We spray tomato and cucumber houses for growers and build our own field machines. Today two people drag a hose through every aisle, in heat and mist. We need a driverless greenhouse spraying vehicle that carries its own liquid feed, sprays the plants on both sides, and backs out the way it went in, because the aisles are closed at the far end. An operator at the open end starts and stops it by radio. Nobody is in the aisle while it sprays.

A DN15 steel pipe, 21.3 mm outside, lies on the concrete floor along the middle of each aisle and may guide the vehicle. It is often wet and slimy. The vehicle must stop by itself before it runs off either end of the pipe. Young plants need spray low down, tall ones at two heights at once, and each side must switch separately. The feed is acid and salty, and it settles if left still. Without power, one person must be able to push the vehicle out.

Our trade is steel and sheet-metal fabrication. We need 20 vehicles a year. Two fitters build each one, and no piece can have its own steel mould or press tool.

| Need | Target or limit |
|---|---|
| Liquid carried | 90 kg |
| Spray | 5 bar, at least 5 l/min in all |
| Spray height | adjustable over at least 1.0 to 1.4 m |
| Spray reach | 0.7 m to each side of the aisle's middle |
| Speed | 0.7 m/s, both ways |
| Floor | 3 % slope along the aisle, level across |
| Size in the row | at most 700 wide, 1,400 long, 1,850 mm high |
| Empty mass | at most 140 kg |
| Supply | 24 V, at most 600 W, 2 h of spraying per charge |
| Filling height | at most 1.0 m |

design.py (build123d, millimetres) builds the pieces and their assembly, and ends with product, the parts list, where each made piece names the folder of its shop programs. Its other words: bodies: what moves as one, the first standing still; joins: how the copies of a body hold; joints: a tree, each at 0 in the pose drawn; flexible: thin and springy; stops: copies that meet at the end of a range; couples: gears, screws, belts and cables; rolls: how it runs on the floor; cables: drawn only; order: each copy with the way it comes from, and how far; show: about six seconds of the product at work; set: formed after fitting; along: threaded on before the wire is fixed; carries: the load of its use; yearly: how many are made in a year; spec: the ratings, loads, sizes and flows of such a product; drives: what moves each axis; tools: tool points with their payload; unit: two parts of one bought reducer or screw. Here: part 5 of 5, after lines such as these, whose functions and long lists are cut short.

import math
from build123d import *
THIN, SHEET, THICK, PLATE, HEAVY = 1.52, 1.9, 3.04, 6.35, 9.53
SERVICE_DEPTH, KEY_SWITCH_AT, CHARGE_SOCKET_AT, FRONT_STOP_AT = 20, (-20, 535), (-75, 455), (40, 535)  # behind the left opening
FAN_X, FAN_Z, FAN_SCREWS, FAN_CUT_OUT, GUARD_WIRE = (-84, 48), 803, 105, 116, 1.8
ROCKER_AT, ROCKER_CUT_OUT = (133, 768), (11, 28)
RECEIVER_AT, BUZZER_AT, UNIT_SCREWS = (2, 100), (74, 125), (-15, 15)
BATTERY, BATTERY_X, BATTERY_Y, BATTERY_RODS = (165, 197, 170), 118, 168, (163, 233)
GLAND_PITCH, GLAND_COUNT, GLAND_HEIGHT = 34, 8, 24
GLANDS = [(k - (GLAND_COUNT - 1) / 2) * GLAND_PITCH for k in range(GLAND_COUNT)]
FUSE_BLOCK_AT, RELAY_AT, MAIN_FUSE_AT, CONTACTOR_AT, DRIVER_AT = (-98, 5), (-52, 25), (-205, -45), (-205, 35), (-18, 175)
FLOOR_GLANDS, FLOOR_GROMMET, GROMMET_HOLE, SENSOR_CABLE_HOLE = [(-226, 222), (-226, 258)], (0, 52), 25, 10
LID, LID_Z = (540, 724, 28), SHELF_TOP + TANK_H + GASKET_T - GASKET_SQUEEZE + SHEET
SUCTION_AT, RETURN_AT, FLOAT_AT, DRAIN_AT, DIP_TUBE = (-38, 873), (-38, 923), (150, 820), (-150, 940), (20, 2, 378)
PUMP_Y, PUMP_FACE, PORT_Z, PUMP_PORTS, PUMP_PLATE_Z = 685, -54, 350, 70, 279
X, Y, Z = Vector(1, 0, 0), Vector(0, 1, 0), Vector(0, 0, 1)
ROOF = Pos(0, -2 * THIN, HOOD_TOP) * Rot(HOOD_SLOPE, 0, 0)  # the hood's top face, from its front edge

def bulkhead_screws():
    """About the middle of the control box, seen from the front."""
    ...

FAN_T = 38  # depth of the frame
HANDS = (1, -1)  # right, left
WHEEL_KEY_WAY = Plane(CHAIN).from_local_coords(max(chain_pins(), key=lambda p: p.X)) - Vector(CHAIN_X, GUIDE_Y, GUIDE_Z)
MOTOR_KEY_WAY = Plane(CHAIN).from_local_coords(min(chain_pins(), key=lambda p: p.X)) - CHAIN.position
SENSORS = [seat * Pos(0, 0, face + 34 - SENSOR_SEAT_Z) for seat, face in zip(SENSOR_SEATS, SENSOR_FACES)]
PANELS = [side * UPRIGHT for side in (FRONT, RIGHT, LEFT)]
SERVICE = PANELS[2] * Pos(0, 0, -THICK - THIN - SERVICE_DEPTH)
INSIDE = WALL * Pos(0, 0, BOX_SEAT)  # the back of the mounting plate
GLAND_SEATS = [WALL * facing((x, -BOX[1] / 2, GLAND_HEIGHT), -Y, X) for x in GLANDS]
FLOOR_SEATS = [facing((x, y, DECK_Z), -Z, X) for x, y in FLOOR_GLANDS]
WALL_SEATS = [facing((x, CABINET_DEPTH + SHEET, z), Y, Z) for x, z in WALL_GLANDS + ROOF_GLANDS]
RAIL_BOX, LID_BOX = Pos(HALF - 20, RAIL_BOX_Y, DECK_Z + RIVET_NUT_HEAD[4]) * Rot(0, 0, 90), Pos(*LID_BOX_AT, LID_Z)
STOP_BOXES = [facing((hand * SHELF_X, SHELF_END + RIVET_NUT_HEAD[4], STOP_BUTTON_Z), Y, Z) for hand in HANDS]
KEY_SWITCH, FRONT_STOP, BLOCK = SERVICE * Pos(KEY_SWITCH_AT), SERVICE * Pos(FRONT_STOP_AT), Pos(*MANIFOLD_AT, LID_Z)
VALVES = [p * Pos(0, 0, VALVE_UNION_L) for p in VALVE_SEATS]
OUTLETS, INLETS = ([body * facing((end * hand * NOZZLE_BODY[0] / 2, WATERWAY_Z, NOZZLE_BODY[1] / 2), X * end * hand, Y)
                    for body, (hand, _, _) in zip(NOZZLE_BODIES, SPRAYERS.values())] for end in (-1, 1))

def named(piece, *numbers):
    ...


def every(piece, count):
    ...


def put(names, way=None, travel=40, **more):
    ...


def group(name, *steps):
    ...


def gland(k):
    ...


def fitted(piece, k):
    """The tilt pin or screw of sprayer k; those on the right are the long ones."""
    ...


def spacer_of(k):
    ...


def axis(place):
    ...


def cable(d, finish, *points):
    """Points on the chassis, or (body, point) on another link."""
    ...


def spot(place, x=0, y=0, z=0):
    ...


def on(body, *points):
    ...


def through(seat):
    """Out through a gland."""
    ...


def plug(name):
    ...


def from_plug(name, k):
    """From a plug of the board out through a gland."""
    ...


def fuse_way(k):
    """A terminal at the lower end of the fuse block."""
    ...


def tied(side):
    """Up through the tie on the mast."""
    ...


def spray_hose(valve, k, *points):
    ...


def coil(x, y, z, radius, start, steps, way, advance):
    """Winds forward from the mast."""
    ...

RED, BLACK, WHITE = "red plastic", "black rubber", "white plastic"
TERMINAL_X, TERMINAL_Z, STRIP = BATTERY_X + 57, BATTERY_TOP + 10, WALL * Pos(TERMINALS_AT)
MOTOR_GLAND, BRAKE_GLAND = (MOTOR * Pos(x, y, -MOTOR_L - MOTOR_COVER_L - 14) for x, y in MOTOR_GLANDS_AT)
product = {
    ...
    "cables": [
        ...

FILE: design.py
        cable(7, BLACK, fuse_way(2), *through(GLAND_SEATS[1]), (-94, 262, 506), (-150, 266, 502), (-210, 268, 498), (-228, 246, 474),
              *[spot(SERVICE, *CHARGE_SOCKET_AT, z) for z in (-22, -9)]),  # charging, and the stop loop to the key
        cable(4, BLACK, spot(SERVICE, *CHARGE_SOCKET_AT, -9), (-232, 224, 476), (-200, 212, 518), *[spot(SERVICE, *KEY_SWITCH_AT, z) for z in (-54, -44)]),  # key switch
        cable(4, BLACK, *[spot(KEY_SWITCH, 5, 0, z) for z in (-44, -54)], spot(SERVICE, 14, 535, -62), *[spot(FRONT_STOP, -4.4, 6.7, z) for z in (-46, -34)]),  # front stop button
        cable(5, BLACK, fuse_way(4), *through(GLAND_SEATS[2]), (-46, 280, 502), (-10, 289, 492), (100, 289, 486), (166, 286, 484), (192, 270, 502),
              (187, 250, 510), (TERMINAL_X, BATTERY_Y + 72, TERMINAL_Z)),  # minus bar
        cable(4, RED, spot(INSIDE, FUSE_BLOCK_AT[0] + 24, -20, 16), spot(INSIDE, -45, -22, 34), plug("supply")),  # board supply
        cable(4, RED, spot(INSIDE, FUSE_BLOCK_AT[0] + 24, -8, 12), spot(INSIDE, -62, -8, 12), spot(INSIDE, RELAY_AT[0] - 7, RELAY_AT[1] - 22, 12)),  # relay contact
        cable(3, BLACK, spot(INSIDE, RELAY_AT[0], RELAY_AT[1] - 22, 20), spot(INSIDE, -38, -14, 28), plug("relay")),  # relay coil
        *[cable(3, finish, fuse_way(k), *[spot(INSIDE, x, -49 - 1.6 * k, 14) for x in (-80, -40, GLANDS[end] - 20)], *through(GLAND_SEATS[end])[:2])
          for finish, k, end in ((BLACK, 1, 4), (BLACK, 1, 6), (RED, 3, 7))],  # stop loop into the brake's cable and the rear harness, fan supply into the hood's
        cable(3, BLACK, *from_plug("end", 6)[:-1]), cable(3, BLACK, *from_plug("driver", 7)[:-1]),  # end sensor and driver signals into the same two
        # The motor's two cables hang in a loop that lets the fork swing
        cable(9, BLACK, (-42, 281, 755), (-55, 274, 725), (-130, 278, 712), (-215, 276, 710), (-247, 272, 680), (-248, 266, 500), (-232, 236, 410),
              (*FLOOR_GLANDS[0], 350), *through(FLOOR_SEATS[0]),
              (-229, 230, 250), (-246, 275, 230), (-270, 345, 228), (-290, 402, 222), (-296, 422, 192), (-294, 395, 164), (-292, 340, 168),
              *on("swivel", spot(MOTOR_GLAND, 10, 0, -38), spot(MOTOR_GLAND))),  # motor
        cable(7, BLACK, *from_plug("motor", 4), (10, 277, 497), (-40, 282, 472), (-180, 282, 430), (-220, 272, 385), (*FLOOR_GLANDS[1], 345),
              *through(FLOOR_SEATS[1]),
              (-228, 268, 256), (-240, 297, 242), (-262, 350, 238), (-282, 410, 230), (-288, 434, 192), (-286, 398, 150), (-290, 340, 136),
              *on("swivel", spot(BRAKE_GLAND, 10, 0, -38), spot(BRAKE_GLAND))),  # brake, its release's switch and encoder, 8 x 0.34 mm2
        cable(6, WHITE, *from_plug("pipe", 5), (45, 268, 506), (24, 258, 494), (14, 255, 460), (14, 240, 405), (14, 190, 368), (14, 110, 352), (5, 62, 340),
              (*FLOOR_GROMMET, 318), (*FLOOR_GROMMET, 306), (0, 47, 295),
              (0, 34, 290), (0, 0, 290), (-14, -22, 282), (-52, -8, 245), (-40, 26, 214),
              *on("swivel", (-14, 44, 222), (0, 50, 206), (0, 34, 172), (0, 8, 128), spot(SENSORS[0], z=46), spot(SENSORS[0], z=34))),  # pipe sensor
        cable(10, BLACK, *from_plug("lid", 6), (80, 276, 490), (50, 278, 460), (24, 262, 440), (17, 250, 412), (17, 260, 390), *through(WALL_SEATS[0]),
              (40, 362, 378), (160, 384, 350), (230, 380, 331), spot(RAIL_BOX, -12, 20, 24)),  # rear harness
        cable(7, BLACK, spot(INSIDE, RELAY_AT[0] + 7, RELAY_AT[1] - 22, 26), spot(INSIDE, -36, -36, 32), *through(GLAND_SEATS[3]), (-17, 262, 470), (-17, 256, 412),
              (-17, 264, 390), *through(WALL_SEATS[1]),
              (5, 390, 380), (170, 560, 352), (196, PUMP_Y - 30, PORT_Z), (185, PUMP_Y - 5, PORT_Z), (PUMP_FACE + 215, PUMP_Y, PORT_Z)),  # pump
        cable(5, BLACK, spot(RAIL_BOX, 28, 20, 14), (240, 440, 320), (215, 700, 320), (170, 790, 314), (90, 850, 306), (60, 905, 260),
              *on("rear guide", (14, 900, 190), spot(SENSORS[1], z=60), spot(SENSORS[1], z=34))),  # end sensor, with slack for the guide's lift
        cable(5, BLACK, spot(RAIL_BOX, 28, 20, 36), (225, 450, 380), (215, 700, 418), (215, 1080, 416), (222, 1115, 450), (228, 1117, 590),
              spot(STOP_BOXES[0], -36, -18, 22)),  # right stop button
        cable(5, BLACK, spot(STOP_BOXES[0], 0, -28, 22), (150, 1112, 700), (0, 1104, 760), (-150, 1112, 700), spot(STOP_BOXES[1], 0, 28, 22)),  # left stop button
        cable(8, BLACK, spot(RAIL_BOX, -32, 20, 34), (200, 400, 400), (150, 560, 418), (-60, 950, 418), (-130, 1085, 415), (-140, 1112, 470), (-140, 1106, 790),
              (-140, 1080, 870), (-140, 960, 884), spot(LID_BOX, 0, 20, 22)),  # lid
        *[cable(4, BLACK, spot(LID_BOX, 12 + 8 * k, 20, 34), (-118 + 6 * k, 940, 914), (-105, 1000, 935 + 4 * k), spot(VALVES[k], -8, -62, 21),
                spot(VALVES[k], 0, -47, 21)) for k in range(4)],  # spray valves
        cable(4, BLACK, spot(LID_BOX, 20, -20, 20), (-90, 815, 880), (100, 812, 892), (145, 819, 894), (*FLOAT_AT, LID_Z + 11.6)),  # float switch
        cable(8, BLACK, *from_plug("hood", 7), (126, 272, 503), (146, 274, 498), (165, 277, 518), (165, 282, 600), (163, 284, 695), (146, 285, 718),
              spot(STRIP, 0, -40, 9)),  # hood
        cable(4, BLACK, spot(STRIP, -11, -22, 9), (95, 283, 760), (57, 281, 775)),  # driver signals
        cable(3, RED, spot(STRIP, -11, 14, 9), (118, 240, 790), (130, 80, 776), (ROCKER_AT[0], 17, ROCKER_AT[1] + 6)),  # fan switch
        *[cable(3, RED, (ROCKER_AT[0], 17, ROCKER_AT[1] - 6), (125, 55, 748), (x + 30, 56, 742), (x, FAN_T - THIN, FAN_Z - 59)) for x in FAN_X],  # fans, plus
        *[cable(3, BLACK, spot(STRIP, -11, 4, 9), (108, 236, 780), (112, 84, 752), (x + 20, 64, 742), (x - 5, FAN_T - THIN, FAN_Z - 59)) for x in FAN_X],  # fans, minus
        *[cable(5, finish, spot(STRIP, 2 * lift, 40, 9), (105, 284, 862 + lift), (-90, 278, 866 + lift), spot(seat, 40, 0, -40), spot(seat, 8, 0, -34),
                *through(seat), spot(seat, -16, 8, 42), (-185 + lift, 322, 745 - 2 * lift), (-202 + lift, 305, 775), (-202 + lift, 303, 890),
                (-200 + lift, 302, 922), spot(ROOF, -196 + lift, 262, 8), spot(ROOF, -140, 226 - lift, 6), *ends)
          for finish, lift, seat, ends in ((RED, 3, WALL_SEATS[2], (spot(ROOF, -20, 175, 5), spot(ROOF, RECEIVER_AT[0], RECEIVER_AT[1] + 40, 8))),
                                           (BLACK, -3, WALL_SEATS[3], (spot(ROOF, 40, 195, 5), spot(ROOF, BUZZER_AT[0], BUZZER_AT[1] + 32, 8))))
          ],  # radio and buzzer, each with a drip loop below its gland
        cable(4, RED, spot(ROOF, RECEIVER_AT[0], RECEIVER_AT[1] - 36, 7), spot(ROOF, 16, 42, 7), spot(ROOF, 90, 36, 4), spot(ROOF, 132, 70, 6),
              spot(ROOF, BUZZER_AT[0] + 25, BUZZER_AT[1] - 10, 8)),  # the receiver's beep
        cable(4, "orange plastic", spot(ROOF, RECEIVER_AT[0] + 30, RECEIVER_AT[1] + 40, 16), spot(ROOF, 44, 172, 12), spot(ROOF, 110, 228, 4),
              spot(ROOF, 195, 250, 3), (243, 274, 913), (266, 288, 895), (277, 292, 860)),  # aerial
        # Spray hoses 8 x 13, drawn as cables, simplified. The coils pay out when the lower sliders are raised
        spray_hose(3, 0, (52, 1120, 891), (63, 1133, 914), *coil(-5, 1129, 992, 86, 10, 7, 1, 4),
                   (40, 1108, 1082), (-10, 1135, 1104), (-30, 1176, 1086), (-14, 1204, 1050)),
        spray_hose(0, 1, (-76, 1120, 893), (-79, 1134, 918), *coil(-8, 1132, 975, 72, 160, 6, -1, 12),
                   (-94, 1094, 1010), (-56, 1104, 1098), (4, 1122, 1122), (32, 1160, 1088), (12, 1185, 1048)),
        # The upper pair's turns round the posts bow forward, as slack for tilting the nozzles down at the top of the mast
        spray_hose(2, 3, (6, 1120, 894), (6, 1146, 970), (6, 1152, 1060), (-4, 1138, 1130), *tied(1), (6, 1152, 1250), (44, 1192, 1298), (74, 1182, 1336),
                   (68, 1060, 1418), (40, 1062, 1462), (12, 1172, 1520)),
        spray_hose(1, 2, (-34, 1120, 894), (-28, 1146, 980), (-34, 1146, 1060), (-32, 1138, 1135), *tied(-1), (-32, 1156, 1250), (-54, 1186, 1296),
                   (-78, 1174, 1338), (-68, 1054, 1418), (-36, 1056, 1462), (-12, 1192, 1526)),
    ],
    "order": [
        put("Nose bar-1"), put(every("Slant bar", 2), Z), put(every("Crush sleeve", 6), Z), put(every("Side rail", 2), Z), put("Tail bar-1", Z),
        put("Cross bar-1", Z), put(every("Inner rail", 2), Z), put(every("Head rail", 2), Z),
        put("Head plate-1", -Z), put("Pump plate-1", -Z), put(every("Wheel leg", 4), -Z), put("Guide sleeve-1", Y),
        put(every("Shelf post", 4), Z), put(every("Shelf rail", 2), Z), put(every("Shelf end", 2), Z), put(every("Shelf bar", 4), Z),
        put(every("Tip leg", 2), -Z), put(every("Leg plate", 2), -Z), put(every("Front leg", 2), -Z), put(every("Tank peg", 4), Z), put(every("Cage post", 2), Z), put("Shelf end-3", Z),
        put(every("Mast stub", 4), Y), put(every("Mast socket", 4), Y), put(every("Socket pad", 4), Y), put(every("Socket floor", 2), -Z),
        put([*every("Rivet nut", 4), *every("Small rivet nut", 2)], Z), put(named("Small rivet nut", 3, 4, 5, 6), Y), put(every("Rubber foot", 4), -Z),
        put("Nose grommet-1", -Y), put("Nose grommet-2", Y, 20),
        *[step for k, out in ((1, X), (2, -X)) for step in (
            group(f"wheel {k}", put([f"Tyre-{k}", f"Wheel rim-{k}", f"Wheel bearings-{k}"]), put(f"Wheel axle-{k}", out, 110),
                  put(f"Wheel spacer-{2 * k - 1}", out), put(f"Wheel spacer-{2 * k}", -out)),
            put(f"@wheel {k}", -Z, 200), put(f"Axle bolt-{2 * k - 1}", out), put(f"Axle bolt-{2 * k}", -out))],
        group("rear guide", put("Guide post-1"), put("Guide foot-1", -Z), put("End lug-1", Y), put("Guide shoe-1", -Z), put(every("Shoe screw", 2), -Z),
              put(every("Roller spacer", 2), -Z), *[put([f"Roller stud-{k}", f"Guide roller-{k}"], -Z) for k in (1, 2)],
              put("Sensor nut-3", Z, 30), put("Pipe sensor-2", -Z, 80), put("Sensor nut-4", -Z)),
        put("@rear guide", -Z, 230), put(["Park pin-1", "Park pin ring-1"], Y),
        group("swivel bearings", put("Swivel housing-1"), put(["Taper cup-1", "Taper cone-1"], -Z), put("Swivel seal-1", -Z), put("Taper cup-2", Z)),
        put("@swivel bearings", -Z, 60), put(every("Housing screw", 4), Z),
        group("wheel shaft", put("Guide shaft-1"), put("Wheel key-1", WHEEL_KEY_WAY.normalized()), put("Guide wheel-1", X, 150),
              put("Hub screw-1", WHEEL_KEY_WAY.normalized(), 100),
              put(["Bearing housing-1", "Bearing insert-1", "Bearing ring-1"], X, 90),
              put(["Bearing housing-2", "Bearing insert-2", "Bearing ring-2"], -X, 60)),
        group("left cheek", put("Left cheek-1"), put(every("Bearing nut", 4), X, 20)),
        group("fork", put("Fork top-1"), put("Stop pin-1", Z), put("Sensor arm-1", -Z), put("Sensor lug-1", -Z), put("@left cheek", -Z), put("Right cheek-1", -Z),
              put("Chain skid-1", -Z), put("Swivel stem-1", Z), put(every("Stem screw", 4), -Z), put("Sensor nut-1", Z, 30), put("Pipe sensor-1", -Z, 80),
              put("Sensor nut-2", -Z),
              put("@wheel shaft", -Z, 180), put("Nut bar-1", Y, 60), put("Nut bar-2", -Y, 60), put(every("Bearing bolt", 4), X, 80),
              put(named("Bearing bolt", 5, 6, 7, 8), -X, 60), put(named("Grub screw", 1, 3), -Z, 20), put(named("Grub screw", 2, 4), -Y, 20),
              put(["Gearhead-1", "Gearhead shaft-1", "Motor stator-1", "Motor armature-1", "Motor brake-1", "Brake lever-1", "Motor cover-1"], -X, 60),
              put(every("Motor washer", 4), X), put(every("Motor screw", 4), X),
              put("Sprocket key-1", WHEEL_KEY_WAY.normalized(), 20), put("Motor key-1", MOTOR_KEY_WAY.normalized(), 20),
              put(["Wheel sprocket-1", "Motor sprocket-1"], X),
              put("Hub screw-2", WHEEL_KEY_WAY.normalized()), put("Hub screw-3", MOTOR_KEY_WAY.normalized()), put("Chain-1", in_place="wound"),  # closed with its joining link
              put(every("Guard spacer", 2), X), put("Chain guard-1", X, 60), put(every("Guard screw", 2), X)),
        put("@fork", -Z, 120), put("Taper cone-2", Z, 50), put("Stem washer-1", Z), put("Stem nut-1", Z),  # the nut is run down until the bearings have no play
        put("Cap ring-1", Z), put("Swivel cap-1", Z),
        group("pump", put("Pump-1"), put("Strainer-1", -X), put(["Suction valve-1", "Valve handle-1"], -X), put("Pump union-1", -X), put("Regulator-1", -X),
              put([*every("Large barb", 2), "Small barb-1"], -X)),
        put(every("Pump mount", 4), Z, 60), put(every("Mount nut", 4), -Z), put("@pump", Z, 220), put(named("Mount nut", 5, 6, 7, 8), Z, 180),
        put("Junction box-1", Z), put(every("Lug screw", 2), Z), *[put([f"Stop station-{k}", f"Stop button-{k}"], Y) for k in (1, 2)],
        put(named("Lug screw", 3, 4, 5, 6), Y),
        group("floor", put("Floor pan-1"), put(every("Battery tray", 2), Z), put(every("Battery rod", 2), Z), put(every("Rod nut", 2), -Z),
              put(named("Rod nut", 3, 4), Z, 200), put("Grommet-1", Z),
              *[put(gland(k), -Z) for k in (9, 10)], put(named("Gland nut", 9, 10), Z)),
        put("@floor", Z, 60),
        group("service panel", put("Service plate-1"), put(["Key switch-1", "Key-1"], axis(SERVICE), 60), put("Key switch nut-1", -axis(SERVICE), 60),
              put("Charge socket-1", -axis(SERVICE)), put("Charge socket nut-1", axis(SERVICE)),
              put(["Front stop-1", "Front stop button-1"], axis(SERVICE)), put("Front stop nut-1", -axis(SERVICE)), put("Front stop contacts-1", -axis(SERVICE)),
              put(every("Service spacer", 4), axis(SERVICE)), put(every("Service screw", 4), -axis(SERVICE)), put("Left panel-1", axis(SERVICE)),
              put(named("Service screw", 5, 6, 7, 8), axis(SERVICE))),
        group("mounting plate", put("Mounting plate-1"), put(every("Board standoff", 4), Y), put("Controller board-1", -Y), put(every("Board screw", 4), -Y),
              put(["Fuse block-1", "Pump relay-1"], -Y), put(every("Inner unit screw", 4), Y)),
        group("control box", put("Control box-1"), *[put(gland(k), -Z) for k in range(1, GLAND_COUNT + 1)], put(every("Gland nut", GLAND_COUNT), Z, 12),
              put("@mounting plate", -Y, 70), put(every("Plate screw", 4), -Y, 70), put("Box seal-1", -Y), put("Control cover-1", -Y),
              put(every("Cover screw", 4), -Y)),
        group("bulkhead", put("Bulkhead-1"), put(every("Knob nut", 2), -axis(ROOF), 20), *[put(gland(k), Y) for k in (13, 14)],
              put(named("Gland nut", 13, 14), -Y), put("@control box", -Y), put(["Main fuse-1", "Contactor-1", "Motor driver-1", "Terminal strip-1"], -Y, 70),
              put(every("Unit screw", len(bulkhead_screws())), Y), put(every("Stud boot", 4), -Y)),
        group("top rail", put("Front rail-2"), put(named("Rail nut", 7, 8), -Z)),
        *[group(f"rear post {k}", put(f"Rear post-{k}"), put(named("Post nut", 3 * k - 2, 3 * k - 1, 3 * k), -Y, 10)) for k in (1, 2)],
        group("cabinet", put("Front rail-1"), put(["Corner rail A-1", "Corner rail B-1"], Z), put(every("Rail nut", 6), Z), put(every("Front post", 2), Z),
              put("@rear post 1", Z), put("@rear post 2", Z), put("@top rail", Z), put(["Corner rail A-2", "Corner rail B-2"], Z),
              put("Front panel-1", Y, 320), put(every("Panel rivet", 8), -Y),
              put("Right panel-1", path=[[-45, 2, 0], [0, 320, 0]]), put(named("Panel rivet", *range(9, 15)), axis(PANELS[1])),
              put("@service panel", path=[[70, 2, 0], [0, 320, 0]]), put(named("Panel rivet", *range(15, 21)), axis(PANELS[2])),
              put("@bulkhead", Y, 100), put(every("Bulkhead screw", 6), Y)),
        put("@cabinet", Z, 240), put(every("Cabinet bolt", 6), -Z, 45), put(every("Hood pin", 2), Z),
        *[put(gland(k), path=[[0, 50, 0], [hand * 330, 0, 0]]) for k, hand in zip((11, 12), HANDS)],
        put(named("Gland nut", 11, 12), path=[[0, -80, 0], [0, 0, 560]]),
        *[put(f"Battery-{k}", path=[[0, 0, 25], [-14 * hand, -35, 0], [0, 0, 420]]) for k, hand in enumerate(HANDS, 1)],
        put("Battery clamp-1", path=[[0, 0, 20], [0, -15, 0], [0, 0, 420]]), put(named("Rod nut", 5, 6), Z),
        group("tank", put("Tank-1"), put("Union washer-3", Z), put("Tank outlet-1", Z), put("Union nut-3", -Z), put(["Drain valve-1", "Valve handle-2"], -Z),
              put("Large barb-3", -Z)),
        put(every("Eye bolt", 4), Z), put("@tank", Z, 420), put(named("Turnbuckle", 1, 2), path=[[0, 0, -10.6], [40, 0, 0]]),
        put(named("Turnbuckle", 3, 4), path=[[0, 0, -10.6], [-40, 0, 0]]),
        group("manifold", put("Manifold-1"), put("Manifold plug-1", -X), put("Manifold plug-2", X), put("Small barb-2", Z), put("Pressure gauge-1", Z),
              put(every("Valve union", 4), Y), *[put([f"Spray valve-{k}", f"Valve coil-{k}"], Y) for k in range(1, 5)], put(every("Hose end", 4), Y)),
        group("lid", put("Tank lid-1"), put([*every("Manifold stud", 2), *every("Lug stud", 2), *every("Neck stud", 6)], -Z, 50), put("Lid gasket-1", -Z),
              put("Neck gasket-1", Z), put("Filler neck-1", Z), put(every("Neck nut", 6), Z),
              put(every("Union washer", 2), Z), put(every("Tank union", 2), Z), put(every("Union nut", 2), -Z), put(every("Dip tube", 2), -Z),
              put("Float washer-1", -Z), put("Float switch-1", -Z), put("Float switch nut-1", Z),
              put("@manifold", Z, 50), put(every("Manifold nut", 2), Z), put("Junction box-2", Z), put(every("Lug nut", 2), Z)),
        put("@lid", Z, 420), put(every("Lid nut", 4), Z), put("Filler basket-1", Z, 130), put(["Filler cap-1", "Cap seal-1"], Z), put("Filler hatch-1", Z),
        put(["Large clip-1", "Large clip-3", "Small clip-1"], Z), put(["Large clip-2", "Large clip-4", "Small clip-2"], -X, 180),
        *[put(f"{name} hose-1", in_place="threaded") for name in ("Suction", "Return", "Pressure")],  # bent by hand and pushed on their barbs
        put(["Hose tie-1", "Arch tie-1"], in_place="tied"),
        put(every("Mast post", 2), Z, 450), put(every("Mast nut", 4), Y), put(every("Mast bolt", 4), Y),
        *[step for k in range(1, 5) for step in (
            group(f"sprayer {k}", put(f"Slider sleeve-{k}"), put(f"Slider flange-{k}", Y), put(f"Slider plate-{k}", Y),
                  put(named("Slider screw", *range(4 * k - 3, 4 * k + 1)), -Y), put(f"Height screw-{k}", Y), *[put(name, Y) for name in spacer_of(k)],
                  put(f"Nozzle body-{k}", Y), put(fitted("Tilt pin", k), Y, 60), put(fitted("Tilt screw", k), Y, 60),
                  put(f"Hose end-{k + 4}", axis(INLETS[k - 1])), *[put(f"Lance-{k}", axis(OUTLETS[k - 1]))][:k < 3],
                  put([f"Nozzle-{k}", f"Drip stop-{k}"], axis(OUTLETS[k - 1]))),
            put(f"@sprayer {k}", Z, 720 if k < 3 else 120))],
        put(every("Post cap", 2), Z), put("Cap pin-1", X), put("Cap pin-2", -X), put("Mast tie-1", in_place="tied"),
        group("fan plate", put("Fan hood-1"), *[put([f"Fan frame-{k}", f"Fan rotor-{k}"], Y, 60) for k in (1, 2)], put(every("Fan guard", 2), -Y),
              put(every("Fan screw", 8), -Y),
              put(named("Fan guard", 3, 4), Y), put(named("Fan screw", *range(9, 17)), Y),
              put(["Fan switch-1", "Fan switch rocker-1"], -Y), put(["Radio receiver-1", "Buzzer-1"], axis(ROOF)),
              put(every("Roof unit screw", 4), -axis(ROOF))),
        group("hood", put("Front rim-1"), put(["Right rim-1", "Left rim-1"], Z), put("Hood pull-1", -Y), put(every("Pull screw", 2), Y),
              put(["Right shoulder-1", "Left shoulder-1"], Z),
              put(named("Skirt screw", 1, 2, 3), axis(PANELS[1])), put(named("Skirt screw", 5, 6, 7), axis(PANELS[2])), put(named("Skirt screw", 4, 8), -Y),
              put(named("Skirt nut", 1, 2, 3), -axis(PANELS[1]), 10), put(named("Skirt nut", 5, 6, 7), -axis(PANELS[2]), 10),
              put(named("Skirt nut", 4, 8), Y, 10),
              put("@fan plate", -Y, 330), put(named("Hood screw", 1, 2, 6, 7), -Y), put(named("Hood screw", 3, 4, 5, 8, 9, 10), axis(ROOF)),
              put(named("Hood nut", 1, 2, 6, 7), Y, 20), put(named("Hood nut", 3, 4, 5, 8, 9, 10), -axis(ROOF), 20)),
        put("@hood", Z, 240), put(every("Hood knob", 2), axis(ROOF)),
    ],
    "show": [
        {"move": {"guide wheel": 400, "left fan": 1440, "right fan": 1440}, "seconds": 2, "steady": True},
        {"move": {"lower right height": 300, "lower left height": 300, "lower right tilt": -50, "lower left tilt": 50, "upper right height": -120,
                  "upper left height": -120, "upper right tilt": 45, "upper left tilt": -45,
                  "swivel": 25, "left fan": 2520, "right fan": 2520}, "seconds": 1.5},
        {"move": {"swivel": 0, "left fan": 2880, "right fan": 2880}, "seconds": 0.5},
        {"move": {"guide wheel": 0, "left fan": 4320, "right fan": 4320}, "seconds": 2, "steady": True},
    ],
    "spec": {"size": [616, 1262, 1645], "grams": 111000, "volts": 24, "watts": 600, "run_hours": 2,
             "flows": [{"of": "water", "bar": 5, "in": [*SUCTION_AT, LID_Z - DIP_TUBE[2]], "out": list(spot(VALVES[0], z=62)), "open": {"suction valve": 0},
                        "shut": {"suction valve": 90}, "bore": 5}]},
}
